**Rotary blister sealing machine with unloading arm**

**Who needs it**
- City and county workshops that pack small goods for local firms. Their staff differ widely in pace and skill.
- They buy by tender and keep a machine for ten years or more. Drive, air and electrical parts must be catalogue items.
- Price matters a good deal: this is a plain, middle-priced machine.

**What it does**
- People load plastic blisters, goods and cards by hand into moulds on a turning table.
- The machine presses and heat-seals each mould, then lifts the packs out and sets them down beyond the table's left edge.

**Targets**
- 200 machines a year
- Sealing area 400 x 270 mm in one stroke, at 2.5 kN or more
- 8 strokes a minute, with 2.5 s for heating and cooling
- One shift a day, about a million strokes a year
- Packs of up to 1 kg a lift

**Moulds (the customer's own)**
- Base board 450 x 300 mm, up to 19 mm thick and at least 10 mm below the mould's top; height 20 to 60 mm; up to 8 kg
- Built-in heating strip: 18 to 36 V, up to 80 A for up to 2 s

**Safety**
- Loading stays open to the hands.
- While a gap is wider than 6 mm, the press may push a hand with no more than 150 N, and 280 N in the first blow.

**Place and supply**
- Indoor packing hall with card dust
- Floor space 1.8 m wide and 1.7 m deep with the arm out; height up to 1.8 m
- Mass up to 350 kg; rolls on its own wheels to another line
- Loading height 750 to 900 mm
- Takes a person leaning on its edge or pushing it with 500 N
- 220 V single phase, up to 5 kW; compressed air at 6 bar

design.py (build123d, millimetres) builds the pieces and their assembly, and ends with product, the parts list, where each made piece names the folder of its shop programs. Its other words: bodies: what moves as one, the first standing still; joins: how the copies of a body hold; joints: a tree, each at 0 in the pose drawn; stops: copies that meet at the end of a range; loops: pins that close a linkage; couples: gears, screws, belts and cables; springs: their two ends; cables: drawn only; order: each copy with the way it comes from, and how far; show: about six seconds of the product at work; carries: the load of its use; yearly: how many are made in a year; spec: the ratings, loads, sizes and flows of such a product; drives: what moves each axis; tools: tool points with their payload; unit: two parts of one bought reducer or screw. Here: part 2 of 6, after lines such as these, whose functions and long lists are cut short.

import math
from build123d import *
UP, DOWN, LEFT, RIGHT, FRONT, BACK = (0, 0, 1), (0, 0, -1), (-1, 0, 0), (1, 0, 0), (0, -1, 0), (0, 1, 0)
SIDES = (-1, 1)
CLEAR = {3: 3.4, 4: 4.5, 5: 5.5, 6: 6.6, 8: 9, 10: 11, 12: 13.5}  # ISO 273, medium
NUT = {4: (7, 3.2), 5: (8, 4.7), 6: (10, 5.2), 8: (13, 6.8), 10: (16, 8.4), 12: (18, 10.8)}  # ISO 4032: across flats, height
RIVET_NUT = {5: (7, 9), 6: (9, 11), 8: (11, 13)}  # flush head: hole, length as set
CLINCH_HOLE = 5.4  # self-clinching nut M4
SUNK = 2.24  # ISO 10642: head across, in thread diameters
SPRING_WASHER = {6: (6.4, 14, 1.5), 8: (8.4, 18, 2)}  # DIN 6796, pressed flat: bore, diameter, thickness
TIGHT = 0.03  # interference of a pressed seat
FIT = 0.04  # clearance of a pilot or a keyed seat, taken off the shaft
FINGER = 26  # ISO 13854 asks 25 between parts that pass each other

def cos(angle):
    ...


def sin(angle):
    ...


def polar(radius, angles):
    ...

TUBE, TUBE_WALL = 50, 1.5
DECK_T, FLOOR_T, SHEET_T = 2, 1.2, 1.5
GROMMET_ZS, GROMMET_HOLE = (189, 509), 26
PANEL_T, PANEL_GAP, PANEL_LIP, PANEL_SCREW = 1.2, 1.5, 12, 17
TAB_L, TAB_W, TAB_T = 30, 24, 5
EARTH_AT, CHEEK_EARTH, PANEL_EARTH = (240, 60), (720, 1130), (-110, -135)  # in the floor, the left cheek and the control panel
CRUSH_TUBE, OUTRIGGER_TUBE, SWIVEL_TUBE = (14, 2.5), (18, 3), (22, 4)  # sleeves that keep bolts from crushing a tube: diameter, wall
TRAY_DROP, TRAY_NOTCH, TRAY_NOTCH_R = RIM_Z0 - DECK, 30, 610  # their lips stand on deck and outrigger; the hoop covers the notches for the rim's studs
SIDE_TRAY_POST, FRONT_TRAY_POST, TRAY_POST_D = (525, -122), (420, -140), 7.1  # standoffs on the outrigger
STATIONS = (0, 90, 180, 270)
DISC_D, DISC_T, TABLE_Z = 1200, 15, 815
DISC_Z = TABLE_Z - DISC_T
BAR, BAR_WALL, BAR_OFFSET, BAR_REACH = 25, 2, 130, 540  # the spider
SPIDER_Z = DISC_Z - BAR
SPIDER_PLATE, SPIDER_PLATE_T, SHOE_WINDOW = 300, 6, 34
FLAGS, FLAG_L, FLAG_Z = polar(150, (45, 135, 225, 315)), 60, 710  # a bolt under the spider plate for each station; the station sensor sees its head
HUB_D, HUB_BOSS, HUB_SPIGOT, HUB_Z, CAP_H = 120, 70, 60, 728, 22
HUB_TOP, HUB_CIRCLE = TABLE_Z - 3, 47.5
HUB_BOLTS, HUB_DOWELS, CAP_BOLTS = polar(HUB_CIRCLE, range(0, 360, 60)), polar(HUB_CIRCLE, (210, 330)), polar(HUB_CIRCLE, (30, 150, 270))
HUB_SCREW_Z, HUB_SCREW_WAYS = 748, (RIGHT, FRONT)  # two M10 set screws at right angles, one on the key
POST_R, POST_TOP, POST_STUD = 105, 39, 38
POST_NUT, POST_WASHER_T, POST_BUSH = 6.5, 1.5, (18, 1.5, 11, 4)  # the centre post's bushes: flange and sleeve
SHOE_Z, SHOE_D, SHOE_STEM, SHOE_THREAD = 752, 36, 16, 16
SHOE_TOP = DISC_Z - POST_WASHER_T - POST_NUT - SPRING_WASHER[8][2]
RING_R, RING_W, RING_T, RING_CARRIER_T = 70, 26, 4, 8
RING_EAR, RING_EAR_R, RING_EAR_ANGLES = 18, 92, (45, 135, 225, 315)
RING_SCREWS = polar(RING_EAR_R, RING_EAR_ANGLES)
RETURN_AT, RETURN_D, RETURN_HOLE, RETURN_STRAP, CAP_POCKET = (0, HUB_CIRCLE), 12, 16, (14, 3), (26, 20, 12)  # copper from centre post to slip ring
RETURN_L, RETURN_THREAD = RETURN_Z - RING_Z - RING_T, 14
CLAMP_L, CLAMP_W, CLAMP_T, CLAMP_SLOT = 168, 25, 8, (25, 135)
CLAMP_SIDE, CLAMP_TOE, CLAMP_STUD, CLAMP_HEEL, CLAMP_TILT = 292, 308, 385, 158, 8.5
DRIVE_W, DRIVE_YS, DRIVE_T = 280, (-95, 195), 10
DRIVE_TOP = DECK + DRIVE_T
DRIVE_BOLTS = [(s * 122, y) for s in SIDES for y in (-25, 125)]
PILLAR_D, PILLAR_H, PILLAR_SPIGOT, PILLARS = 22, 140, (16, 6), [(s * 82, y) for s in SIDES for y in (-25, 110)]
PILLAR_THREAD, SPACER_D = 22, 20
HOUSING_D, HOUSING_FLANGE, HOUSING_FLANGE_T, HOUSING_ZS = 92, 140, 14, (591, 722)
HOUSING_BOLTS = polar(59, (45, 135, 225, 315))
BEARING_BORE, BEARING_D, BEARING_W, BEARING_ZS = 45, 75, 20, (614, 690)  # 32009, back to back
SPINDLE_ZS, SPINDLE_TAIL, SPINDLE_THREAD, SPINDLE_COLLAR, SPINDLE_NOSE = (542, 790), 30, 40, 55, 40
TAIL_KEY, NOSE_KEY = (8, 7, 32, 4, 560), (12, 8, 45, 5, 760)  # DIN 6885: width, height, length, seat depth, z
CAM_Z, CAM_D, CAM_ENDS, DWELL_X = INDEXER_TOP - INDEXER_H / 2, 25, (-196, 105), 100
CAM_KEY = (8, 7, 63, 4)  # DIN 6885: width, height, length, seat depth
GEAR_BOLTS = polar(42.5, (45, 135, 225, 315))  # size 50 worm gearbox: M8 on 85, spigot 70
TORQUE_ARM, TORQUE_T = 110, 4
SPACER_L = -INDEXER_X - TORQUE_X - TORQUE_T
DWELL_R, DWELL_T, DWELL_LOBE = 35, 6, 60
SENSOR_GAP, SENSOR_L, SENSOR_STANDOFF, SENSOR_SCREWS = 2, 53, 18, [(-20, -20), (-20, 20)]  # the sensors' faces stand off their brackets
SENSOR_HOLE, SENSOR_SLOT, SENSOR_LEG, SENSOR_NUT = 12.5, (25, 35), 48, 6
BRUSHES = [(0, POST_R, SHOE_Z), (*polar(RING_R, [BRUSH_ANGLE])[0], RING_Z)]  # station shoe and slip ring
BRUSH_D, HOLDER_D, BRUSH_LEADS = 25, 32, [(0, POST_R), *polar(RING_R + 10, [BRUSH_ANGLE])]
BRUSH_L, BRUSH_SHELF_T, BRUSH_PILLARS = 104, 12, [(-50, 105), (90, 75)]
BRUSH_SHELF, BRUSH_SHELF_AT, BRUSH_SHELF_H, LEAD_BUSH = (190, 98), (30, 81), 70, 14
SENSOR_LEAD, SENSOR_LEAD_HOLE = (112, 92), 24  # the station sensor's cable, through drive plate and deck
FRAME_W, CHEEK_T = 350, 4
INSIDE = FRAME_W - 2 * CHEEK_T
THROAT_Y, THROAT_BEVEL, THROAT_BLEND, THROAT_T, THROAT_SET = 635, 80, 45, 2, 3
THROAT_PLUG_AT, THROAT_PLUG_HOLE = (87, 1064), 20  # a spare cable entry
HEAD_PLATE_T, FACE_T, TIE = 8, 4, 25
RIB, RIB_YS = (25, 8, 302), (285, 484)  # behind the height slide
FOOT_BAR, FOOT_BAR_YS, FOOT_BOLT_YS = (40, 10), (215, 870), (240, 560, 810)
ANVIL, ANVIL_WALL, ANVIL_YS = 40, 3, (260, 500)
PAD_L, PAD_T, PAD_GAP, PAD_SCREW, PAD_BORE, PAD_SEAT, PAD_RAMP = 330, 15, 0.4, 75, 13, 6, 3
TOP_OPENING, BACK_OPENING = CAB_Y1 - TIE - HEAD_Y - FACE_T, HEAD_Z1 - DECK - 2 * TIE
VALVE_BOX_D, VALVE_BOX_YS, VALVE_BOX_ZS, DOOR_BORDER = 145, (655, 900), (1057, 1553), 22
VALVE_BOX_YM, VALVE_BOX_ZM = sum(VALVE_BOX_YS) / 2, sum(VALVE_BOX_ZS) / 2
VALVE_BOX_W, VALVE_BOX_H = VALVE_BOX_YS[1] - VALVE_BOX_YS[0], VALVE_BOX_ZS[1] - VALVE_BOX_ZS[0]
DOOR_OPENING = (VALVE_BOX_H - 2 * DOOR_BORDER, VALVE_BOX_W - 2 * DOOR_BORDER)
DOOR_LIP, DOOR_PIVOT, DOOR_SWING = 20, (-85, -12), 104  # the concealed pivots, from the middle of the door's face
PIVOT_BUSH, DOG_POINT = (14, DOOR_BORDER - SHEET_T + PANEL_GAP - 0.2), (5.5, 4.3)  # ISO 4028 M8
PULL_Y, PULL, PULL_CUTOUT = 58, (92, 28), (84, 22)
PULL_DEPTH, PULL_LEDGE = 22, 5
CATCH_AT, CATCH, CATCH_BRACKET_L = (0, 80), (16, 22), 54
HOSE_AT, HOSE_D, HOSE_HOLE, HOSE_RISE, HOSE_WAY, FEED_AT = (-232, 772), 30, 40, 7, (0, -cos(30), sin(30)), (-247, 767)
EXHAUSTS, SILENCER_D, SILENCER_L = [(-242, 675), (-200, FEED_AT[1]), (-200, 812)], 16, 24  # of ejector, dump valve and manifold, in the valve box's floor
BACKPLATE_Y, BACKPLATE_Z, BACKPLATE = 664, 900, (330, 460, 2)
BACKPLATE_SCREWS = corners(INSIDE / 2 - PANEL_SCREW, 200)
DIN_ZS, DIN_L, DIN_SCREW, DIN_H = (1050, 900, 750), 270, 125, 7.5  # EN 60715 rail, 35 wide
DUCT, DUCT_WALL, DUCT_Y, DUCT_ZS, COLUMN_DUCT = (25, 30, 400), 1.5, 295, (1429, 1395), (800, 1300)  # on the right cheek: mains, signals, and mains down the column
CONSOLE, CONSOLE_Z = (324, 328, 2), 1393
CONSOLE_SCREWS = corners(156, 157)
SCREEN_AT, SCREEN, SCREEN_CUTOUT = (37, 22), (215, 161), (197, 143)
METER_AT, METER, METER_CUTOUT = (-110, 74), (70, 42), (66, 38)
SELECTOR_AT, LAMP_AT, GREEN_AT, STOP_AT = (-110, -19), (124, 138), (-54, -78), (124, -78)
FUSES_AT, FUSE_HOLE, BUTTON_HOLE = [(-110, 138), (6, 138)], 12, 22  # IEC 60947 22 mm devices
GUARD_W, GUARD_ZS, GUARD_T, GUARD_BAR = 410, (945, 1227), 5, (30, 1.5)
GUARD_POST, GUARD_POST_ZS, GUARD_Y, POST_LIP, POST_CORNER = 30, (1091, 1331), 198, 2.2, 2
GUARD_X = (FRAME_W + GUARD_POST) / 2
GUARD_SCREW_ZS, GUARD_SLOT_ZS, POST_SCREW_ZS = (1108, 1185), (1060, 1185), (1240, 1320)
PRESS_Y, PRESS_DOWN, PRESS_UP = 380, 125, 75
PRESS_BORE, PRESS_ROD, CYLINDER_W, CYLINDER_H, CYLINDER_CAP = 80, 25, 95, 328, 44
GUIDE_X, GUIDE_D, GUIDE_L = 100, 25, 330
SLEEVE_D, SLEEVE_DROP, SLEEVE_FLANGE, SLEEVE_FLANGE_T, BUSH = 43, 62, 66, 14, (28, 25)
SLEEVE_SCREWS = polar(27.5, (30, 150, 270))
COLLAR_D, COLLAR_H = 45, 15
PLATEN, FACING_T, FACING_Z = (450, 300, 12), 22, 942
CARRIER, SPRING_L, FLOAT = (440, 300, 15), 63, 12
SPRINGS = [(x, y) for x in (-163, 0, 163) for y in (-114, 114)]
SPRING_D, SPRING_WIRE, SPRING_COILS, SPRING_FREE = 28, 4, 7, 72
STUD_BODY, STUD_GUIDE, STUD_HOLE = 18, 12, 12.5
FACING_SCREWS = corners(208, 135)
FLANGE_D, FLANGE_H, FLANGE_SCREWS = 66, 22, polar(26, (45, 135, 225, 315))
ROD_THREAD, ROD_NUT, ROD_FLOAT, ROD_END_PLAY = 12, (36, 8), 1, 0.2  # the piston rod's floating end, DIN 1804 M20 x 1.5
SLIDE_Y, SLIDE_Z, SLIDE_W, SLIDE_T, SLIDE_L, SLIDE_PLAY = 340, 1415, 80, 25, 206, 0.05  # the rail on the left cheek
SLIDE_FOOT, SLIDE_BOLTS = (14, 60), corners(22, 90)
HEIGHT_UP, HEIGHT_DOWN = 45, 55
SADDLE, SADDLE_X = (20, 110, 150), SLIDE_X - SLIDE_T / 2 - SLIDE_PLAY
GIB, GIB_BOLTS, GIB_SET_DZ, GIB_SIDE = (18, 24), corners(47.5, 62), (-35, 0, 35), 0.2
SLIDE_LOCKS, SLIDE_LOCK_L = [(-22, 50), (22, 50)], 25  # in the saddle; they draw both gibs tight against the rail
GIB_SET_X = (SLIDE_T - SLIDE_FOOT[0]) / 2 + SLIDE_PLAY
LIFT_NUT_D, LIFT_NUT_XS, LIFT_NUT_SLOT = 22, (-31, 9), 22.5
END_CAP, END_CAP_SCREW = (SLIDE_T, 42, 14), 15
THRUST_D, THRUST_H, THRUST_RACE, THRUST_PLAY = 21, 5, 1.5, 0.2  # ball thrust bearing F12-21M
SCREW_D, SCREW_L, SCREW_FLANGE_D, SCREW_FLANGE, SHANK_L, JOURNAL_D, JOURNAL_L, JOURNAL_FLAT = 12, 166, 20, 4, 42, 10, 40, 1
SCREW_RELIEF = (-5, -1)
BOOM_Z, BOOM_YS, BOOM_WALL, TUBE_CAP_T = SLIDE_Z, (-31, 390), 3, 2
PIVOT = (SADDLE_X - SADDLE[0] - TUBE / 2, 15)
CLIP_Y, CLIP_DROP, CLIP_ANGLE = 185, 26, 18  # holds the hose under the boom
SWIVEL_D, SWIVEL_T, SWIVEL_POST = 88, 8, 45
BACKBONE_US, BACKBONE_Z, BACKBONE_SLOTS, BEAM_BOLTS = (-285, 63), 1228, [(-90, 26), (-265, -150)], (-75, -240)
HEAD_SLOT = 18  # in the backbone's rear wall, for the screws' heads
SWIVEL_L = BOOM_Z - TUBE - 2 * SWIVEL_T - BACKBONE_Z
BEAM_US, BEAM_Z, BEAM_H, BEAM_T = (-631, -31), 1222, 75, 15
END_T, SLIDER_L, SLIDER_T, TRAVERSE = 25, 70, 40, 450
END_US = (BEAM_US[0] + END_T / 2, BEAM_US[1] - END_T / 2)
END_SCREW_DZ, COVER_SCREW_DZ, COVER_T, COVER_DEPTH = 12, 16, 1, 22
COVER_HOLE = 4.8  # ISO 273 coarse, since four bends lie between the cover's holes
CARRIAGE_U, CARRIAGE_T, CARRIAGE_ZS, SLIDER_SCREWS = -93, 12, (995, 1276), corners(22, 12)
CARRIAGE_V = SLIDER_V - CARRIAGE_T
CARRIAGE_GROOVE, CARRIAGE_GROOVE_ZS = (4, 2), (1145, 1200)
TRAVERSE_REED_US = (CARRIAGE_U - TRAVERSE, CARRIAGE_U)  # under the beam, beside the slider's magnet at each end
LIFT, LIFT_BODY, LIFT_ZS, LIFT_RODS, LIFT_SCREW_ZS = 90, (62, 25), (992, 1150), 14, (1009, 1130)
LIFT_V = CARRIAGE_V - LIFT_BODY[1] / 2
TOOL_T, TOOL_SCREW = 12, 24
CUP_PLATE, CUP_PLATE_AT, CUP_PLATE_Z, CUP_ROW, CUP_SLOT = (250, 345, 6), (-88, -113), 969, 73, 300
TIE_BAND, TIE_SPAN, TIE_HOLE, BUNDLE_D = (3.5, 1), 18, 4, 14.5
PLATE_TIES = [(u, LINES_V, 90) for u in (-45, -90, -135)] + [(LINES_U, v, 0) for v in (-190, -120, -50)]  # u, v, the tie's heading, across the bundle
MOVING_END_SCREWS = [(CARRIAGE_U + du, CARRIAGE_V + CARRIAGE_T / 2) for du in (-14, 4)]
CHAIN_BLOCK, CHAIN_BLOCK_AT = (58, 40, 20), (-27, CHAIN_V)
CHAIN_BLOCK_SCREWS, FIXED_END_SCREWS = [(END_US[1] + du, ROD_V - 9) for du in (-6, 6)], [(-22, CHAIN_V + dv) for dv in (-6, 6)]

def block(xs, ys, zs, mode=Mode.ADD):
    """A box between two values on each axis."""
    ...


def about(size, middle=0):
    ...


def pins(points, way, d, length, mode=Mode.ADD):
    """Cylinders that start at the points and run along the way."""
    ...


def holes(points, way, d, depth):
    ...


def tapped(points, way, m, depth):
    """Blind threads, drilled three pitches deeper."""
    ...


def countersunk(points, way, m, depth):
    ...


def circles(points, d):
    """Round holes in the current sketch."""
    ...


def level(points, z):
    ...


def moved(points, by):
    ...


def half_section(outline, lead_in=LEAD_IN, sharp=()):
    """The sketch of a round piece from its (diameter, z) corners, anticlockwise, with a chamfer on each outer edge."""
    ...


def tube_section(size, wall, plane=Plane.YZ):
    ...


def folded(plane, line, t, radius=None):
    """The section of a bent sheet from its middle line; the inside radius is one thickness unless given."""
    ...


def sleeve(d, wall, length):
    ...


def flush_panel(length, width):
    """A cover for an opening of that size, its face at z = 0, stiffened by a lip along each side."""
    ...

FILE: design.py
def make_support_pad():
    """Takes the press load from the spider's jack screws; both ends ramp down."""
    with BuildPart() as pad:
        Box(PAD_L, ANVIL, PAD_T, align=(Align.CENTER, Align.CENTER, Align.MIN))
        chamfer(pad.edges().filter_by(Axis.Y).group_by(Axis.Z)[-1], PAD_RAMP)
        screws = [(s * PAD_SCREW, 0, PAD_T) for s in SIDES]
        holes(screws, DOWN, CLEAR[6], PAD_T)
        holes(screws, DOWN, PAD_BORE, PAD_T - PAD_SEAT)
    return pad.part


def make_cheek_rib():
    """Stands on the head plate and takes the arm's moment off the left cheek."""
    with BuildPart() as rib:
        Box(*RIB, align=(Align.MIN, Align.CENTER, Align.MIN))
    return rib.part


def make_foot_bar():
    with BuildPart() as bar:
        block(about(FOOT_BAR[0]), (0, FOOT_BAR_YS[1] - FOOT_BAR_YS[0]), (0, FOOT_BAR[1]))
        holes([(0, y - FOOT_BAR_YS[0], 0) for y in FOOT_BOLT_YS], UP, 10, FOOT_BAR[1])
    return bar.part


def make_top_cover():
    return flush_panel(TOP_OPENING, INSIDE)


def make_back_cover():
    return flush_panel(BACK_OPENING, INSIDE)


def make_valve_box():
    """A folded pan, its face at z = 0 and its long side along x; the open side is welded to the left cheek."""
    t, relief = SHEET_T, 2 * SHEET_T + 1
    x, y = (VALVE_BOX_H - t) / 2, (VALVE_BOX_W - t) / 2
    with BuildPart() as box:
        extrude(folded(Plane.YZ, [(-y, -VALVE_BOX_D), (-y, -t / 2), (y, -t / 2), (y, -VALVE_BOX_D)], t), VALVE_BOX_H / 2 - relief, both=True)
        extrude(folded(Plane.XZ, [(-x, -VALVE_BOX_D), (-x, -t / 2), (x, -t / 2), (x, -VALVE_BOX_D)], t), VALVE_BOX_W / 2 - relief, both=True)
        with BuildSketch():
            RectangleRounded(*DOOR_OPENING, 1)
        extrude(amount=-t, mode=Mode.SUBTRACT)
        for s, places, d in ((1, [HOSE_AT], HOSE_HOLE), (-1, [FEED_AT], GROMMET_HOLE), (-1, EXHAUSTS, SILENCER_D + 0.5)):
            holes([(s * VALVE_BOX_H / 2, at_y - VALVE_BOX_YM, -VALVE_BOX_D - FRAME_W / 2 - at_x) for at_x, at_y in places], (-s, 0, 0), d, t)
        for s in SIDES:
            holes([(s * VALVE_BOX_H / 2, *DOOR_PIVOT)], (-s, 0, 0), CLEAR[8], t)
    return box.part


def make_valve_door():
    """A shallow pan that lies flush in the box; its upper and lower lip turn on the pivot screws."""
    t, relief = PANEL_T, 2 * PANEL_T + 1
    half_h, half_w = (size / 2 - PANEL_GAP for size in DOOR_OPENING)
    x, y = half_h - t / 2, half_w - t / 2
    with BuildPart() as door:
        extrude(folded(Plane.YZ, [(-y, -DOOR_LIP), (-y, -t / 2), (y, -t / 2), (y, -DOOR_LIP)], t), half_h - relief, both=True)
        extrude(folded(Plane.XZ, [(-x, -DOOR_LIP), (-x, -t / 2), (x, -t / 2), (x, -DOOR_LIP)], t), half_w - relief, both=True)
        with BuildSketch():
            with Locations((0, PULL_Y)):
                Rectangle(*PULL_CUTOUT)
        extrude(amount=-t, mode=Mode.SUBTRACT)
        holes([(-half_h, *DOOR_PIVOT)], RIGHT, DOG_POINT[0] + 0.3, 2 * half_h)
    return door.part


def make_pivot_bush():
    """Welded into the box above and below the door, which stands on the lower one."""
    with BuildPart() as bush:
        pins([(0, 0, 0)], DOWN, *PIVOT_BUSH)
        holes([(0, 0, 0)], DOWN, 8, PIVOT_BUSH[1])
    return bush.part


def make_catch_bracket():
    """Welded on end to the box's rear wall; the magnet is screwed in at the origin."""
    wall = VALVE_BOX_W / 2 - SHEET_T - CATCH_AT[1]
    with BuildPart() as bracket:
        with BuildSketch() as outline:
            with Locations((0, wall)):
                Rectangle(TAB_W, CATCH_BRACKET_L, align=(Align.CENTER, Align.MAX))
            fillet(outline.vertices().group_by(Axis.Y)[0], 6)
            circles([(0, 0)], 5)
        extrude(amount=-TAB_T)
    return bracket.part


def make_backplate():
    with BuildPart() as plate:
        with BuildSketch():
            RectangleRounded(*BACKPLATE[:2], 5)
            circles(BACKPLATE_SCREWS, CLEAR[5])
            circles([(s * DIN_SCREW, z - BACKPLATE_Z) for s in SIDES for z in DIN_ZS], CLINCH_HOLE)
        extrude(amount=BACKPLATE[2])
    return plate.part


def make_control_panel():
    with BuildPart() as panel:
        with BuildSketch():
            RectangleRounded(*CONSOLE[:2], 2)
            for place, cutout in ((SCREEN_AT, SCREEN_CUTOUT), (METER_AT, METER_CUTOUT)):
                with Locations(place):
                    Rectangle(*cutout, mode=Mode.SUBTRACT)
            circles([SELECTOR_AT, LAMP_AT, GREEN_AT, STOP_AT], BUTTON_HOLE + 0.3)
            circles(FUSES_AT, FUSE_HOLE + 0.3)
            circles(CONSOLE_SCREWS, CLEAR[4])
            circles([PANEL_EARTH], 4)
        extrude(amount=CONSOLE[2])
    return panel.part


# ================================================================ guard
def make_guard_post():
    """30 x 30 extrusion with four 8 mm T-slots."""
    face, lip = GUARD_POST / 2, GUARD_POST / 2 - POST_LIP
    with BuildPart() as post:
        with BuildSketch():
            RectangleRounded(GUARD_POST, GUARD_POST, POST_CORNER)
            with PolarLocations(0, 4):
                Polygon((face, -4.1), (face, 4.1), (lip, 4.1), (lip, 8), (lip - 3, 8), (6, 4.2), (6, -4.2), (lip - 3, -8), (lip, -8), (lip, -4.1), align=None, mode=Mode.SUBTRACT)
            Circle(3.4, mode=Mode.SUBTRACT)
        extrude(amount=GUARD_POST_ZS[1] - GUARD_POST_ZS[0])
    return post.part


def make_guard():
    """Hangs on its upper screws; the slots let it be set higher."""
    with BuildPart() as guard:
        with BuildSketch() as outline:
            Rectangle(GUARD_W, GUARD_ZS[1] - GUARD_ZS[0], align=(Align.CENTER, Align.MIN))
            fillet(outline.vertices(), 6)
            with Locations(*((s * GUARD_X, sum(GUARD_SLOT_ZS) / 2 - GUARD_ZS[0]) for s in SIDES)):
                SlotCenterToCenter(GUARD_SLOT_ZS[1] - GUARD_SLOT_ZS[0], CLEAR[6], rotation=90, mode=Mode.SUBTRACT)
        extrude(amount=GUARD_T)
    return guard.part


def make_guard_bar():
    """Stiffens the guard's upper and lower edge."""
    with BuildPart() as bar:
        with BuildSketch():
            RectangleRounded(GUARD_W, GUARD_BAR[0], 6)
        extrude(amount=GUARD_BAR[1])
    return bar.part


# ================================================================ table drive
def make_drive_plate():
    with BuildPart() as plate:
        with BuildSketch():
            with Locations((0, sum(DRIVE_YS) / 2)):
                RectangleRounded(DRIVE_W, DRIVE_YS[1] - DRIVE_YS[0], 15)
            circles([(0, 0)], HOUSING_D)
            circles(HOUSING_BOLTS + BRUSH_PILLARS, 8)
            circles(PILLARS, PILLAR_SPIGOT[0])
            circles(DRIVE_BOLTS, CLEAR[10])
            circles(BRUSH_LEADS + [SENSOR_LEAD], LEAD_BUSH)
        extrude(amount=DRIVE_T)
    return plate.part


def spacer(length):
    with BuildPart() as tube:
        revolve(half_section([(CLEAR[8], 0), (SPACER_D, 0), (SPACER_D, length), (CLEAR[8], length)], sharp=[(CLEAR[8], 0), (CLEAR[8], length)]), Axis.Z)
    return tube.part


def make_pillar():
    """Hangs the indexer under the drive plate; a spigot at each end locates the one on the other."""
    spigot, (low, top) = PILLAR_SPIGOT[0] - FIT, (-PILLAR_SPIGOT[1], PILLAR_H + PILLAR_SPIGOT[1])
    with BuildPart() as pillar:
        revolve(half_section([(0, low), (spigot, low), (spigot, 0), (PILLAR_D, 0), (PILLAR_D, PILLAR_H), (spigot, PILLAR_H), (spigot, top), (0, top)]), Axis.Z)
        tapped([(0, 0, low)], UP, 8, PILLAR_THREAD)
        tapped([(0, 0, top)], DOWN, 8, PILLAR_THREAD)
    return pillar.part


def make_shelf_spacer():
    return spacer(BRUSH_SHELF_H)


def make_torque_spacer():
    return spacer(SPACER_L)


def make_bearing_housing():
    """Two taper roller cups sit on its inner shoulder, the lip seal above them; z = 0 is the flange's underside."""
    foot, top, low, high = (z - DRIVE_TOP for z in (*HOUSING_ZS, *BEARING_ZS))
    seat, waist = BEARING_D - TIGHT, BEARING_D - 9
    with BuildPart() as housing:
        revolve(half_section([(seat, foot), (HOUSING_D - FIT, foot), (HOUSING_D - FIT, 0), (HOUSING_FLANGE, 0), (HOUSING_FLANGE, HOUSING_FLANGE_T), (HOUSING_D, HOUSING_FLANGE_T),
                              (HOUSING_D, top), (seat, top), (seat, high), (waist, high), (waist, low), (seat, low)], lead_in=1), Axis.Z)
        holes(level(HOUSING_BOLTS, 0), UP, CLEAR[8], HOUSING_FLANGE_T)
    return housing.part


def make_spindle():
    """From below: keyed tail, thread for the KM8 nut, bearing seats, seal collar, keyed nose; z = 0 is the hub's shoulder."""
    tail, nose, seat, collar = (z - HUB_Z for z in (*SPINDLE_ZS, BEARING_ZS[0] - BEARING_W + 2, BEARING_ZS[1] + BEARING_W))
    relief, start = SPINDLE_THREAD - 2.5, seat - 15
    with BuildPart() as spindle:
        revolve(half_section([(0, tail), (SPINDLE_TAIL - FIT, tail), (SPINDLE_TAIL - FIT, start), (SPINDLE_THREAD, start), (SPINDLE_THREAD, seat - 3), (relief, seat - 3), (relief, seat), (BEARING_BORE + TIGHT, seat),
                              (BEARING_BORE + TIGHT, collar), (SPINDLE_COLLAR, collar), (SPINDLE_COLLAR, 0), (SPINDLE_NOSE - FIT, 0), (SPINDLE_NOSE - FIT, nose), (0, nose)], lead_in=1), Axis.Z)
        for d, (width, _, length, depth, z) in ((SPINDLE_TAIL, TAIL_KEY), (SPINDLE_NOSE, NOSE_KEY)):
            with BuildSketch(Plane.YZ.offset(d / 2 - depth)):
                with Locations((0, z - HUB_Z)):
                    SlotOverall(length, width - TIGHT, rotation=90)
            extrude(amount=depth, mode=Mode.SUBTRACT)
    return spindle.part


def make_torque_arm():
    with BuildPart() as arm:
        with BuildSketch():
            with BuildLine():
                CenterArc((0, 0), 55, 0, 360)
                CenterArc((-TORQUE_ARM, 0), 16, 0, 360)
            make_hull()
            circles([(0, 0)], 70.3)
            circles(GEAR_BOLTS + [(-TORQUE_ARM, 0)], CLEAR[8])
        extrude(amount=TORQUE_T)
    return arm.part


def make_end_washer():
    with BuildPart() as washer:
        with BuildSketch():
            Circle(18)
            circles([(0, 0)], CLEAR[8])
        extrude(amount=TORQUE_T)
    return washer.part


def make_dwell_cam():
    """Sits on the camshaft's end with its tooth in the keyway; the lobe faces the sensor in the middle 60 of the 90 degrees of dwell."""
    width, _, _, depth = CAM_KEY
    with BuildPart() as cam:
        with BuildSketch():
            Polygon((0, 0), *polar(2 * DWELL_R, about(DWELL_LOBE)), align=None)
            Circle(DWELL_R, mode=Mode.INTERSECT)
            Circle(DWELL_R - 12)
            circles([(0, 0)], CAM_D + 0.2)
            with Locations((0, CAM_D / 2 - depth + 0.4)):
                Rectangle(width - 0.3, depth + 1, align=(Align.CENTER, Align.MIN))
        extrude(amount=DWELL_T)
    return cam.part


def make_sensor_bracket():
    """Its foot lies on the indexer, at x = 0; the sensor passes its leg at y = 0, and is set to its switching point in the slot."""
    t = FACE_T
    with BuildPart() as bracket:
        extrude(folded(Plane.XY, [(t / 2, -30), (t / 2, t / 2), (SENSOR_LEG, t / 2)], t), 30, both=True)
        holes([(0, y, z) for y, z in SENSOR_SCREWS], RIGHT, CLEAR[5], t)
        with BuildSketch(Plane.XZ):
            with Locations((sum(SENSOR_SLOT) / 2, 0)):
                SlotCenterToCenter(SENSOR_SLOT[1] - SENSOR_SLOT[0], SENSOR_HOLE)
        extrude(amount=-t, mode=Mode.SUBTRACT)
    return bracket.part


def make_brush_shelf():
    with BuildPart() as shelf:
        with BuildSketch():
            with Locations(BRUSH_SHELF_AT):
                RectangleRounded(*BRUSH_SHELF, 10)
            circles([(0, 0)], HOUSING_D + 4)
            circles(BRUSH_PILLARS, CLEAR[8])
            circles([b[:2] for b in BRUSHES], HOLDER_D + 0.5)
            circles(FLAGS[:1], SENSOR_HOLE)
        extrude(amount=BRUSH_SHELF_T)
    return shelf.part


# ================================================================ table
def station_points(points):
    """The same points at each of the four stations."""
    return [(x * cos(a) - y * sin(a), x * sin(a) + y * cos(a)) for a in STATIONS for x, y in points]


CLAMP_STUDS = station_points([(CLAMP_STUD, s * CLAMP_SIDE) for s in SIDES])


def make_table_disc():
    with BuildPart() as disc:
        with BuildSketch():
            Circle(DISC_D / 2)
            circles([(0, 0)], HUB_SPIGOT + 0.2)
            circles(CAP_BOLTS + polar(POST_R, STATIONS), CLEAR[8])
            circles([RETURN_AT], RETURN_HOLE)
            circles(polar(BAR_OFFSET, STATIONS), CLEAR[5])
            circles(CLAMP_STUDS, 6)
        extrude(amount=DISC_T)
    return disc.part


def spider_bar(xs, disc_screws=(), jacks=()):
    """A tube along x, drilled for rivet nuts: above for the disc's screws, below for jack screws."""
    with BuildPart() as bar:
        extrude(tube_section(BAR, BAR_WALL, Plane.YZ.offset(xs[0])), xs[1] - xs[0], dir=RIGHT)
        for x in disc_screws:
            holes([(x, 0, BAR / 2)], DOWN, RIVET_NUT[5][0], BAR_WALL)
        for x in jacks:
            holes([(x, 0, -BAR / 2)], UP, RIVET_NUT[8][0], BAR_WALL)
    return bar.part


def make_spider_beam():
    return spider_bar(about(2 * BAR_REACH), [0], [s * y for s in SIDES for y in ANVIL_YS])


def make_spider_link():
    return spider_bar(about(2 * BAR_OFFSET - BAR), [0])


def make_spider_arm():
    return spider_bar((BAR_OFFSET + BAR / 2, BAR_REACH), jacks=ANVIL_YS)


def make_spider_plate():
    with BuildPart() as plate:
        with BuildSketch() as outline:
            Rectangle(SPIDER_PLATE, SPIDER_PLATE)
            chamfer(outline.vertices(), 25)
            circles([(0, 0)], HUB_BOSS + 0.3)
            circles(polar(POST_R, STATIONS), SHOE_WINDOW)
            circles(HUB_BOLTS + CAP_BOLTS, CLEAR[8])
            circles([RETURN_AT], RETURN_HOLE)
            circles(HUB_DOWELS, 8 + FIT)
            circles(RING_SCREWS, 4)
            circles(FLAGS, 8)
        extrude(amount=-SPIDER_PLATE_T)
    return plate.part


def make_table_hub():
    """Keyed on the spindle, where two set screws take out all play; spider plate under its flange, disc on top; z = 0 is its foot."""
    flange, seat, top = SPIDER_Z - HUB_Z, DISC_Z - HUB_Z, HUB_TOP - HUB_Z
    width, height, _, depth, _ = NOSE_KEY
    with BuildPart() as hub:
        revolve(half_section([(SPINDLE_NOSE, 0), (HUB_BOSS, 0), (HUB_BOSS, flange), (HUB_D, flange), (HUB_D, seat), (HUB_SPIGOT, seat), (HUB_SPIGOT, top), (SPINDLE_NOSE, top)], lead_in=1), Axis.Z)
        block((0, SPINDLE_NOSE / 2 + height - depth + 0.3), about(width), (0, top), Mode.SUBTRACT)
        holes(level(HUB_BOLTS, flange), UP, 8, BAR)
        holes(level(CAP_BOLTS, flange), UP, CLEAR[8], BAR)
        holes([(*RETURN_AT, flange)], UP, RETURN_HOLE, BAR)
        holes(level(HUB_DOWELS, flange), UP, 8 - TIGHT, BAR)
        for way in HUB_SCREW_WAYS:
            holes([(0, 0, HUB_SCREW_Z - HUB_Z)], way, 10, HUB_BOSS / 2)
    return hub.part


def make_hub_cap():
    """Holds the disc down and carries the centre post in two insulating bushes; the return strap lies clear in its pocket."""
    wide, narrow, depth = CAP_POCKET
    with BuildPart() as cap:
        revolve(half_section([(0, 0), (HUB_D, 0), (HUB_D, CAP_H), (0, CAP_H)], lead_in=1), Axis.Z)
        with BuildSketch():
            Circle(wide / 2)
            with Locations((0, HUB_CIRCLE / 2)):
                SlotCenterToCenter(HUB_CIRCLE, narrow, rotation=90)
        extrude(amount=depth, mode=Mode.SUBTRACT)
        holes([(0, 0, CAP_H)], DOWN, POST_BUSH[2], CAP_H)
        tapped(level(CAP_BOLTS, 0), UP, 8, 14.5)
    return cap.part


def make_return_strap():
    """Lies between two nuts on the centre post, and on the return rod."""
    width, t = RETURN_STRAP
    with BuildPart() as strap:
        with BuildSketch():
            with Locations((0, HUB_CIRCLE / 2)):
                SlotCenterToCenter(HUB_CIRCLE, width, rotation=90)
            Circle(SPRING_WASHER[8][1] / 2)
            circles([(0, 0)], CLEAR[8])
            circles([RETURN_AT], CLEAR[6])
        extrude(amount=t)
    return strap.part


def make_return_rod():
    """Stands on the slip ring's lug and passes spider plate, hub and disc without touching them."""
    with BuildPart() as rod:
        revolve(half_section([(0, 0), (RETURN_D, 0), (RETURN_D, RETURN_L), (0, RETURN_L)]), Axis.Z)
        tapped([(0, 0, 0)], UP, 6, RETURN_THREAD)
        tapped([(0, 0, RETURN_L)], DOWN, 6, RETURN_THREAD)
    return rod.part


def make_contact_shoe():
    """Screwed on a terminal post against its nut and a spring washer, metal on metal; its coned head rides onto the brush under the press."""
    top = SHOE_TOP - SHOE_Z
    with BuildPart() as shoe:
        revolve(half_section([(0, 0), (BRUSH_D + 1, 0), (SHOE_D, 3), (SHOE_D, 7), (SHOE_STEM, 7), (SHOE_STEM, top), (0, top)], sharp=[(SHOE_D, 3)]), Axis.Z)
        tapped([(0, 0, top)], DOWN, 8, SHOE_THREAD)
        holes([(-SHOE_STEM / 2, 0, 11)], RIGHT, 4, SHOE_STEM)  # for a tommy bar
    return shoe.part


def eared_ring():
    """The outline of the slip ring and its carrier; the screws stand in four ears, outside the brush's track."""
    outer = RING_R + RING_W / 2
    with BuildSketch() as outline:
        Circle(outer)
        with PolarLocations((RING_R + RING_EAR_R) / 2, len(RING_EAR_ANGLES), RING_EAR_ANGLES[0]):
            SlotCenterToCenter(RING_EAR_R - RING_R, RING_EAR)
        fillet([v for v in outline.vertices() if abs(math.hypot(v.X, v.Y) - outer) < 1e-3 and abs(v.Y) > 1], 5)
        circles([(0, 0)], 2 * RING_R - RING_W)
    return outline.sketch


def make_slip_ring():
    with BuildPart() as ring:
        with BuildSketch():
            add(eared_ring())
            with Locations((0, (HUB_CIRCLE + RING_R) / 2)):
                SlotCenterToCenter(RING_R - HUB_CIRCLE, RETURN_STRAP[0], rotation=90)
            circles([RETURN_AT], CLEAR[6])
        extrude(amount=RING_T)
        countersunk(level(RING_SCREWS, 0), UP, 4, RING_T)
    return ring.part


def make_ring_carrier():
    """Insulates the slip ring from the spider plate."""
    with BuildPart() as carrier:
        extrude(eared_ring(), RING_CARRIER_T)
        holes(level(RING_SCREWS, 0), UP, CLEAR[4], RING_CARRIER_T)
    return carrier.part


def make_clamp_strap():
    """Holds a mould down by the ledge of its base board, which the heel screw matches; its toe lies on the y axis."""
    with BuildPart() as strap:
        with BuildSketch():
            with Locations((CLAMP_L / 2, 0)):
                RectangleRounded(CLAMP_L, CLAMP_W, 3)
            with Locations((sum(CLAMP_SLOT) / 2, 0)):
                SlotCenterToCenter(CLAMP_SLOT[1] - CLAMP_SLOT[0], 8, mode=Mode.SUBTRACT)
            circles([(CLAMP_HEEL, 0)], 6)
        extrude(amount=CLAMP_T)
    return strap.part


# ================================================================ press
def make_guide_sleeve():
    """Hangs in the guide plate by its flange, at z = 0, with a bush in each end."""
    with BuildPart() as sleeve:
        revolve(half_section([(BUSH[0], -SLEEVE_DROP), (SLEEVE_D - FIT, -SLEEVE_DROP), (SLEEVE_D - FIT, 0), (SLEEVE_FLANGE, 0), (SLEEVE_FLANGE, SLEEVE_FLANGE_T), (BUSH[0], SLEEVE_FLANGE_T)]), Axis.Z)
        holes(level(SLEEVE_SCREWS, 0), UP, CLEAR[5], SLEEVE_FLANGE_T)
    return sleeve.part


def make_guide_rod():
    with BuildPart() as rod:
        revolve(half_section([(0, 0), (GUIDE_D, 0), (GUIDE_D, GUIDE_L), (0, GUIDE_L)], lead_in=1), Axis.Z)
        tapped([(0, 0, 0)], UP, 10, 20)
    return rod.part

def make_ram_flange():
    """A floating joint: the piston rod's end pushes on the carrier, and its nut lifts by the roof of this recess, with room to shift."""
    recess, depth, neck = ROD_NUT[0] + 2 * ROD_FLOAT, ROD_THREAD + ROD_END_PLAY, PRESS_ROD + 2 * ROD_FLOAT
    with BuildPart() as flange:
        revolve(half_section([(recess, 0), (FLANGE_D, 0), (FLANGE_D, FLANGE_H), (neck, FLANGE_H), (neck, depth), (recess, depth)], lead_in=1, sharp=[(neck, depth), (neck, FLANGE_H)]), Axis.Z)
        holes(level(FLANGE_SCREWS, 0), UP, 6, FLANGE_H)
    return flange.part


def make_carrier():
    with BuildPart() as carrier:
        with BuildSketch() as outline:
            Rectangle(*CARRIER[:2])
            for s in SIDES:  # the square front corners are cut back, so that a finger's room stays where they pass the guard posts
                with Locations((s * (FRAME_W / 2 + GUARD_POST), GUARD_Y - PRESS_Y)):
                    RectangleRounded(2 * (GUARD_POST + FINGER), 2 * (GUARD_POST + FINGER), FINGER + POST_CORNER, mode=Mode.SUBTRACT)
            fillet([v for v in outline.vertices() if abs(v.X) > CARRIER[0] / 2 - 1 or abs(v.Y) > CARRIER[1] / 2 - 1], 3)
            circles(SPRINGS, STUD_HOLE)
            circles(FLANGE_SCREWS, CLEAR[6])
            circles([(s * GUIDE_X, 0) for s in SIDES], CLEAR[10])
        extrude(amount=CARRIER[2])
    return carrier.part


def make_platen():
    with BuildPart() as platen:
        with BuildSketch():
            RectangleRounded(*PLATEN[:2], 3)
            circles(SPRINGS, 8)
            circles(FACING_SCREWS, CLEAR[6])
        extrude(amount=-PLATEN[2])
    return platen.part


def make_platen_facing():
    with BuildPart() as facing:
        with BuildSketch():
            RectangleRounded(*PLATEN[:2], 3)
        extrude(amount=FACING_T)
        countersunk(level(FACING_SCREWS, 0), UP, 6, FACING_T)
    return facing.part


STUD_NECK, STUD_TOP = SPRING_L + CARRIER[2] - 4, SPRING_L + CARRIER[2] + 11


def make_platen_stud():
    """M8 into the platen, a body that guides the spring and ends the float, a journal for the carrier, M10 for the levelling nut."""
    stop, foot, journal = SPRING_L - FLOAT, 0.5 - PLATEN[2], STUD_GUIDE
    with BuildPart() as stud:
        revolve(half_section([(0, foot), (8, foot), (8, -2), (6.2, -2), (6.2, 0), (STUD_BODY, 0), (STUD_BODY, stop), (journal, stop), (journal, STUD_NECK),
                              (7.8, STUD_NECK), (7.8, STUD_NECK + 3), (10, STUD_NECK + 3), (10, STUD_TOP), (0, STUD_TOP)], sharp=[(8, -2), (10, STUD_NECK + 3)]), Axis.Z)
        holes([(-STUD_BODY / 2, 0, stop / 2)], RIGHT, 5, STUD_BODY)  # for a tommy bar
    return stud.part


def make_platen_spring():
    """The room that the coil takes as fitted: 27 N/mm, 240 N of preload, 520 N under the full press force."""
    return sleeve(SPRING_D, SPRING_WIRE, SPRING_L)


# ================================================================ height slide
def make_slide_rail():
    """A T-section, bolted to the cheek by its foot (+x); the lift nut runs in its slot, whose ends are the stops."""
    back, top, (foot_t, foot_w) = SLIDE_T / 2, SLIDE_L / 2, SLIDE_FOOT
    with BuildPart() as rail:
        Box(SLIDE_T, SLIDE_W, SLIDE_L)
        for s in SIDES:
            block((back - foot_t, back), (s * foot_w / 2, s * SLIDE_W / 2), about(SLIDE_L), Mode.SUBTRACT)
        with BuildSketch(Plane.YZ):
            with Locations((0, (HEIGHT_UP - HEIGHT_DOWN) / 2)):
                SlotOverall(HEIGHT_UP + HEIGHT_DOWN + LIFT_NUT_D, LIFT_NUT_SLOT, rotation=90)
        extrude(amount=back, both=True, mode=Mode.SUBTRACT)
        holes([(0, 0, top)], DOWN, SCREW_D + 0.5, top - HEIGHT_UP)
        tapped([(0, s * END_CAP_SCREW, top) for s in SIDES], DOWN, 5, 8)
        tapped([(back, y, z) for y, z in SLIDE_BOLTS], LEFT, 8, 12.5)
    return rail.part


def make_saddle():
    """Welded to the boom; its face, at x = 0, runs greased on the rail, and the lift nut's shank floats in its bore."""
    with BuildPart() as saddle:
        Box(*SADDLE, align=(Align.MAX, Align.CENTER, Align.CENTER))
        holes([(0, y, z) for y, z in GIB_BOLTS], LEFT, CLEAR[6], SADDLE[0])
        holes([(0, y, z) for y, z in SLIDE_LOCKS], LEFT, 8, SADDLE[0])
        holes([(0, 0, 0)], LEFT, LIFT_NUT_D + 0.2, SADDLE[0])
    return saddle.part


def gib(side):
    """A rebated bar on the saddle (x = 0) that hooks behind the rail's head; the front one has three set screws."""
    edge = side * SADDLE[1] / 2
    with BuildPart() as bar:
        block((0, GIB[0]), (edge, edge - side * GIB[1]), about(SADDLE[2]))
        block((0, 2 * GIB_SET_X), about(SLIDE_W + 2 * GIB_SIDE), about(SADDLE[2]), Mode.SUBTRACT)
        holes([(0, y, z) for y, z in GIB_BOLTS if y * side > 0], RIGHT, 6, GIB[0])
        if side < 0:
            holes([(GIB_SET_X, edge, z) for z in GIB_SET_DZ], BACK, 6, GIB[1])
    return bar.part


def make_front_gib():
    return gib(-1)


def make_rear_gib():
    return gib(1)


def make_lift_nut():
    """A bronze pin, tapped across at the origin and greased."""
    with BuildPart() as nut:
        pins([(LIFT_NUT_XS[0], 0, 0)], RIGHT, LIFT_NUT_D, LIFT_NUT_XS[1] - LIFT_NUT_XS[0])
        holes([(0, 0, LIFT_NUT_D / 2)], DOWN, SCREW_D, LIFT_NUT_D)
    return nut.part


def make_end_cap():
    """Holds the height screw's flange and its thrust bearing down on the top of the rail."""
    with BuildPart() as cap:
        Box(*END_CAP, align=(Align.CENTER, Align.CENTER, Align.MIN))
        holes([(0, 0, 0)], UP, SCREW_D + 0.2, END_CAP[2])
        holes([(0, 0, 0)], UP, THRUST_D + 0.1, THRUST_H + SCREW_FLANGE + THRUST_PLAY)
        holes([(0, s * END_CAP_SCREW, 0) for s in SIDES], UP, CLEAR[5], END_CAP[2])
    return cap.part


def make_height_screw():
    """M12 below z = 0, the top of the rail; above it the seat of the thrust bearing, a flange, a shank and a journal with a flat for the handwheel."""
    journal, (low, high), collar, top = JOURNAL_D - FIT, SCREW_RELIEF, THRUST_H + SCREW_FLANGE, SHANK_L + JOURNAL_L
    with BuildPart() as screw:
        revolve(half_section([(0, -SCREW_L), (SCREW_D, -SCREW_L), (SCREW_D, low), (9.5, low), (9.5, high), (SCREW_D, high), (SCREW_D, THRUST_H), (SCREW_FLANGE_D, THRUST_H), (SCREW_FLANGE_D, collar), (SCREW_D, collar),
                              (SCREW_D, SHANK_L), (journal, SHANK_L), (journal, top), (0, top)], sharp=[(SCREW_D, low), (SCREW_D, high), (SCREW_D, SHANK_L)]), Axis.Z)
        block((JOURNAL_D / 2 - JOURNAL_FLAT, JOURNAL_D), about(JOURNAL_D), (SHANK_L + 4, top), Mode.SUBTRACT)
    return screw.part


# ================================================================ arm
def make_boom():
    """Along y, with the swivel bolt's hole at the origin."""
    with BuildPart() as boom:
        extrude(tube_section(TUBE, BOOM_WALL, Plane.XZ.offset(PIVOT[1] - BOOM_YS[0])), BOOM_YS[1] - BOOM_YS[0], dir=BACK)
        holes([(0, 0, TUBE / 2)], DOWN, CLEAR[12], BOOM_WALL)
        holes([(0, 0, -TUBE / 2)], UP, SWIVEL_TUBE[0] + 0.5, BOOM_WALL)
        holes([(0, CLIP_Y - PIVOT[1], -TUBE / 2)], UP, RIVET_NUT[5][0], BOOM_WALL)
    return boom.part


def make_swivel_sleeve():
    return sleeve(*SWIVEL_TUBE, TUBE - BOOM_WALL)


def make_tube_cap():
    with BuildPart() as cap:
        with BuildSketch():
            RectangleRounded(TUBE - 1, TUBE - 1, 3.5)
        extrude(amount=TUBE_CAP_T)
    return cap.part


def make_swivel_disc():
    with BuildPart() as disc:
        with BuildSketch():
            Circle(SWIVEL_D / 2)
            circles([(0, 0)], CLEAR[12])
        extrude(amount=SWIVEL_T)
    return disc.part


def make_swivel_post():
    with BuildPart() as post:
        Cylinder(SWIVEL_POST / 2, SWIVEL_L, align=(Align.CENTER, Align.CENTER, Align.MIN))
        tapped([(0, 0, SWIVEL_L)], DOWN, 12, 26)
    return post.part


def make_backbone():
    """Hangs on the swivel post; its slots set the beam's reach."""
    with BuildPart() as tube:
        extrude(tube_section(TUBE, BOOM_WALL, Plane.YZ.offset(BACKBONE_US[0])), BACKBONE_US[1] - BACKBONE_US[0], dir=RIGHT)
        for side, width in zip(SIDES, (HEAD_SLOT, CLEAR[8])):
            with BuildSketch(Plane.XZ):
                for a, b in BACKBONE_SLOTS:
                    with Locations(((a + b) / 2, 0)):
                        SlotCenterToCenter(b - a, width)
            extrude(amount=side * TUBE / 2, mode=Mode.SUBTRACT)
    return tube.part


def make_beam():
    """The flat bar behind the rodless slide; y = 0 is its front."""
    with BuildPart() as beam:
        block(BEAM_US, (0, BEAM_T), about(BEAM_H))
        holes([(u, 0, BACKBONE_Z - BEAM_Z) for u in BEAM_BOLTS], BACK, 8, BEAM_T)
        countersunk([(u, BEAM_T, s * END_SCREW_DZ) for u in END_US for s in SIDES], FRONT, 6, BEAM_T)
        tapped([(u, BEAM_T / 2, -BEAM_H / 2) for u in TRAVERSE_REED_US], UP, 3, 7)
    return beam.part


def make_beam_cover():
    """A hat section in plan; its flanges lie on the slide's end plates, at y = 0."""
    t, (u0, u1) = COVER_T, BEAM_US
    a, b, face = u0 + END_T - t / 2, u1 - END_T + t / 2, t / 2 - COVER_DEPTH
    with BuildPart() as cover:
        extrude(folded(Plane.XY, [(u0, -t / 2), (a, -t / 2), (a, face), (b, face), (b, -t / 2), (u1, -t / 2)], t, radius=1.5), BEAM_H / 2, both=True)
        holes([(u, 0, s * COVER_SCREW_DZ) for u in END_US for s in SIDES], FRONT, COVER_HOLE, t)
    return cover.part


def make_carriage_plate():
    """Hangs from the slider and carries the lift cylinder; its origin is on its front, level with the beam's middle."""
    low, top = (z - BEAM_Z for z in CARRIAGE_ZS)
    with BuildPart() as plate:
        block(about(SLIDER_L), (0, CARRIAGE_T), (low, top))
        holes([(x, 0, z) for x, z in SLIDER_SCREWS], BACK, CLEAR[5], CARRIAGE_T)
        holes([(0, 0, z - BEAM_Z) for z in LIFT_SCREW_ZS], BACK, 4, CARRIAGE_T)
        tapped([(u - CARRIAGE_U, v - CARRIAGE_V, top) for u, v in MOVING_END_SCREWS], DOWN, 4, 11)
        with BuildSketch(Plane.XZ):
            with Locations((0, sum(CARRIAGE_GROOVE_ZS) / 2 - BEAM_Z)):
                SlotCenterToCenter(CARRIAGE_GROOVE_ZS[1] - CARRIAGE_GROOVE_ZS[0], CARRIAGE_GROOVE[0], rotation=90)
        extrude(amount=-CARRIAGE_GROOVE[1], mode=Mode.SUBTRACT)
    return plate.part


def make_chain_block():
    with BuildPart() as pad:
        Box(*CHAIN_BLOCK, align=(Align.CENTER, Align.CENTER, Align.MIN))
        back = (-CHAIN_BLOCK_AT[0], -CHAIN_BLOCK_AT[1])
        holes(level(moved(CHAIN_BLOCK_SCREWS, back), 0), UP, CLEAR[4], CHAIN_BLOCK[2])
        holes(level(moved(FIXED_END_SCREWS, back), 0), UP, 4, CHAIN_BLOCK[2])
    return pad.part


def make_cup_plate():
    with BuildPart() as plate:
        with BuildSketch():
            RectangleRounded(*CUP_PLATE[:2], 5)
            with GridLocations(2 * CUP_ROW, 0, 2, 1):
                SlotCenterToCenter(CUP_SLOT, 8.5, rotation=90, mode=Mode.SUBTRACT)
            circles([(CARRIAGE_U + s * TOOL_SCREW - CUP_PLATE_AT[0], LIFT_V - CUP_PLATE_AT[1]) for s in SIDES], CLEAR[5])
            for u, v, heading in PLATE_TIES:
                circles(moved(polar(TIE_SPAN / 2, (heading, heading + 180)), (u - CUP_PLATE_AT[0], v - CUP_PLATE_AT[1])), TIE_HOLE)
        extrude(amount=CUP_PLATE[2])
    return plate.part


# ================================================================ standard parts
ORIGIN = [(0, 0, 0)]


def hexagon(across, z0, z1, mode=Mode.ADD):
    with BuildSketch(Plane.XY.offset(z0)) as section:
        RegularPolygon(across / 2, 6, major_radius=False)
    extrude(section.sketch, z1 - z0, mode=mode)


def cap_screw(m, length):
    """ISO 4762"""
    with BuildPart() as screw:
        pins(ORIGIN, UP, {3: 5.5, 4: 7, 5: 8.5, 6: 10, 8: 13, 10: 16}[m], m)
        pins(ORIGIN, DOWN, m, length)
        hexagon(0.8 * m, m / 2, m, Mode.SUBTRACT)
    return screw.part


def button_screw(m, length):
    """ISO 7380"""
    d, height = {4: 7.6, 5: 9.5, 6: 10.5}[m], 0.55 * m
    with BuildPart() as screw:
        revolve(half_section([(0, -length), (m, -length), (m, 0), (d, 0), (d, 0.15 * height), (0.85 * d, 0.55 * height), (0.5 * d, height), (0, height)], 0), Axis.Z)
        hexagon(0.6 * m, 0.4 * height, height, Mode.SUBTRACT)
    return screw.part


def sunk_screw(m, length):
    """ISO 10642"""
    with BuildPart() as screw:
        revolve(half_section([(0, -length), (m, -length), (m, (1 - SUNK) * m / 2), (SUNK * m, 0), (0, 0)], 0), Axis.Z)
        hexagon(0.6 * m, -0.4 * m, 0, Mode.SUBTRACT)
    return screw.part


BOLT_HEAD = {6: 4, 8: 5.3, 10: 6.4, 12: 7.5}


def hex_bolt(m, length):
    """ISO 4017"""
    with BuildPart() as bolt:
        hexagon(NUT[m][0], 0, BOLT_HEAD[m])
        pins(ORIGIN, DOWN, m, length)
    return bolt.part


def stud(m, length):
    """Threaded rod, weld stud or ISO 4026 set screw."""
    with BuildPart() as rod:
        pins(ORIGIN, DOWN, m, length)
    return rod.part


def nut(m, across=None, height=None):
    with BuildPart() as piece:
        hexagon(across or NUT[m][0], 0, height or NUT[m][1])
        holes(ORIGIN, UP, m, height or NUT[m][1])
    return piece.part


def ring(bore, d, height):
    """Washer, bush, spacer or ring nut."""
    with BuildPart() as piece:
        pins(ORIGIN, UP, d, height)
        holes(ORIGIN, UP, bore, height)
    return piece.part


def rivet_nut(m):
    return ring(m, *RIVET_NUT[m])


def make_clinch_nut():
    with BuildPart() as piece:
        revolve(half_section([(4, -0.9), (CLINCH_HOLE, -0.9), (CLINCH_HOLE, 0), (7.9, 0), (7.9, 2), (4, 2)], 0), Axis.Z)
    return piece.part


def make_tray_standoff():
    """Self-clinching; its head lies flush in the sheet, at z = 0."""
    return ring(5, TRAY_POST_D, TRAY_DROP)


def make_throat_plug():
    """Snaps into the sheet, whose face is z = 0."""
    hole = THROAT_PLUG_HOLE
    with BuildPart() as plug:
        revolve(half_section([(0, 0), (hole - 3, 0), (hole - 3, -8), (hole - 1, -8), (hole + 0.8, -THROAT_T), (hole, -THROAT_T), (hole, 0), (hole + 3, 0), (hole + 2, 1.2), (0, 1.2)], 0), Axis.Z)
    return plug.part


def make_earth_stud():
    with BuildPart() as piece:
        pins(ORIGIN, UP, 4, 10)
    return piece.part


def make_stop_collar():
    """One-piece clamp collar with its M6 screw across the slit."""
    with BuildPart() as collar:
        add(ring(GUIDE_D, COLLAR_D, COLLAR_H))
        block(about(2), (-COLLAR_D, 0), (0, COLLAR_H), Mode.SUBTRACT)
        holes([(6, -17.5, COLLAR_H / 2)], RIGHT, 11, 15)
        pins([(-10, -17.5, COLLAR_H / 2)], RIGHT, 6, 16)
        pins([(6, -17.5, COLLAR_H / 2)], RIGHT, 10, 6)
    return collar.part


def edge_bush(hole, t):
    """A rubber grommet that lines a hole in a plate from z = 0 to t."""
    with BuildPart() as bush:
        revolve(half_section([(hole - 6, -2), (hole + 4, -2), (hole + 4, 0), (hole, 0), (hole, t), (hole + 4, t), (hole + 4, t + 2), (hole - 6, t + 2)], 0), Axis.Z)
    return bush.part


def make_hose_clip():
    """Hangs from z = 0; the hose snaps in from below and runs along y."""
    with BuildPart() as clip:
        pins([(0, -7, -CLIP_DROP)], BACK, HOSE_D + 7, 14)
        block(about(20), about(14), (-14, 0))
        holes([(0, -7, -CLIP_DROP)], BACK, HOSE_D + 1, 14)
        block(about(24), about(14), (-2 * CLIP_DROP, -CLIP_DROP), Mode.SUBTRACT)
        holes(ORIGIN, DOWN, CLEAR[5], CLIP_DROP)
        holes([(0, 0, -4)], DOWN, 10, CLIP_DROP)
    return clip.part


def make_wing_nut():
    """DIN 315 M6"""
    with BuildPart() as wing:
        Cone(6, 4.8, 7.8, align=(Align.CENTER, Align.CENTER, Align.MIN))
        with BuildSketch(Plane.XZ):
            Polygon((4, 2.8), (5.5, 2.8), (15, 13.8), (10.2, 15.6), (4, 7.8), align=None)
            mirror(about=Plane.YZ)
        extrude(amount=1.2, both=True)
        holes(ORIGIN, UP, 6, 16)
    return wing.part


def parallel_key(width, height, length):
    with BuildPart() as key:
        with BuildSketch(Plane.YZ):
            SlotOverall(length, width, rotation=90)
        extrude(amount=height)
    return key.part


def make_dowel():
    with BuildPart() as dowel:
        revolve(half_section([(0, 0), (8, 0), (8, 30), (0, 30)], lead_in=0.8), Axis.Z)
    return dowel.part


def make_slot_nut():
    with BuildPart() as piece:
        with BuildSketch(Plane.XZ):
            Polygon((-7.5, 0), (-7.5, -2.8), (-4.5, -5.8), (4.5, -5.8), (7.5, -2.8), (7.5, 0), align=None)
        extrude(amount=8, both=True)
        holes(ORIGIN, DOWN, 6, 6)
    return piece.part


def make_post_bush():
    flange, flange_t, sleeve_d, sleeve_l = POST_BUSH
    with BuildPart() as bush:
        pins(ORIGIN, UP, flange, flange_t)
        pins(ORIGIN, DOWN, sleeve_d - 0.1, sleeve_l)
        holes([(0, 0, flange_t)], DOWN, 8.2, flange_t + sleeve_l)
    return bush.part


def cable_tie(foot):
    """A band round a bundle that runs along y, with its head; with a foot it passes under a plate that far below."""
    width, t = TIE_BAND
    inner = (TIE_SPAN - t) / 2 if foot else BUNDLE_D / 2
    with BuildPart() as tie:
        with BuildSketch(Plane.XZ):
            for grow, mode in ((t, Mode.ADD), (0, Mode.SUBTRACT)):
                Circle(inner + grow, mode=mode)
                if foot:
                    Rectangle(2 * (inner + grow), foot + grow, align=(Align.CENTER, Align.MAX), mode=mode)
        extrude(amount=width / 2, both=True)
        block(about(5), about(5), (inner, inner + 4))
    return tie.part


def make_wiring_duct():
    """Along z, its adhesive back toward +x, with finger slots in both side walls."""
    depth, width, length = DUCT
    with BuildPart() as duct:
        block(about(depth), about(width), (0, length))
        block(about(depth - 2 * DUCT_WALL), about(width - 2 * DUCT_WALL), (0, length), Mode.SUBTRACT)
        with Locations(*((0, 0, z) for z in range(10, length, 20))):
            Box(depth - 10, width, 6, mode=Mode.SUBTRACT)
    return duct.part


def make_grommet():
    """Its sleeve grips the cable on the inside of the sheet."""
    with BuildPart() as grommet:
        revolve(half_section([(10.5, -28), (16, -28), (20, -SHEET_T - 3), (GROMMET_HOLE + 4, -SHEET_T - 3), (GROMMET_HOLE + 4, -SHEET_T), (GROMMET_HOLE, -SHEET_T), (GROMMET_HOLE, 0), (34, 0), (32, 3), (22, 5),
                              (15, 5), (10.5, 0)], 0), Axis.Z)
    return grommet.part


def make_pivot_screw():
    """ISO 4028 M8 x 25"""
    with BuildPart() as screw:
        revolve(half_section([(0, -25), (DOG_POINT[0], -25), (DOG_POINT[0], DOG_POINT[1] - 25), (8, DOG_POINT[1] - 25), (8, 0), (0, 0)], 0), Axis.Z)
        hexagon(4, -4, 0, Mode.SUBTRACT)
    return screw.part


def make_door_pull():
    """Snaps into the door's cut-out; the fingers hook under a ledge on the side away from the pivots; z = 0 is the door's face."""
    length, width = PULL_CUTOUT
    pocket = width / 2 - 1.5
    with BuildPart() as pull:
        with BuildSketch():
            RectangleRounded(*PULL, 3)
        extrude(amount=2)
        block(about(length), about(width), (-PULL_DEPTH, 0))
        block(about(length + 1), about(width - 8), (-PANEL_T - 2, -PANEL_T))
        block(about(length - 6), about(2 * pocket), (2 - PULL_DEPTH, -1), Mode.SUBTRACT)
        block(about(length - 6), (-pocket, pocket - PULL_LEDGE), (-1, 2), Mode.SUBTRACT)
    return pull.part


def make_door_magnet():
    with BuildPart() as magnet:
        pins(ORIGIN, UP, *CATCH)
        pins(ORIGIN, DOWN, 5, 8)
    return magnet.part


def make_lead_bush():
    with BuildPart() as bush:
        revolve(half_section([(9, -DECK_T - 2), (LEAD_BUSH + 5, -DECK_T - 2), (LEAD_BUSH + 5, 0), (LEAD_BUSH + 0.4, 0), (LEAD_BUSH + 0.4, DRIVE_T), (9, DRIVE_T)], 0), Axis.Z)
    return bush.part
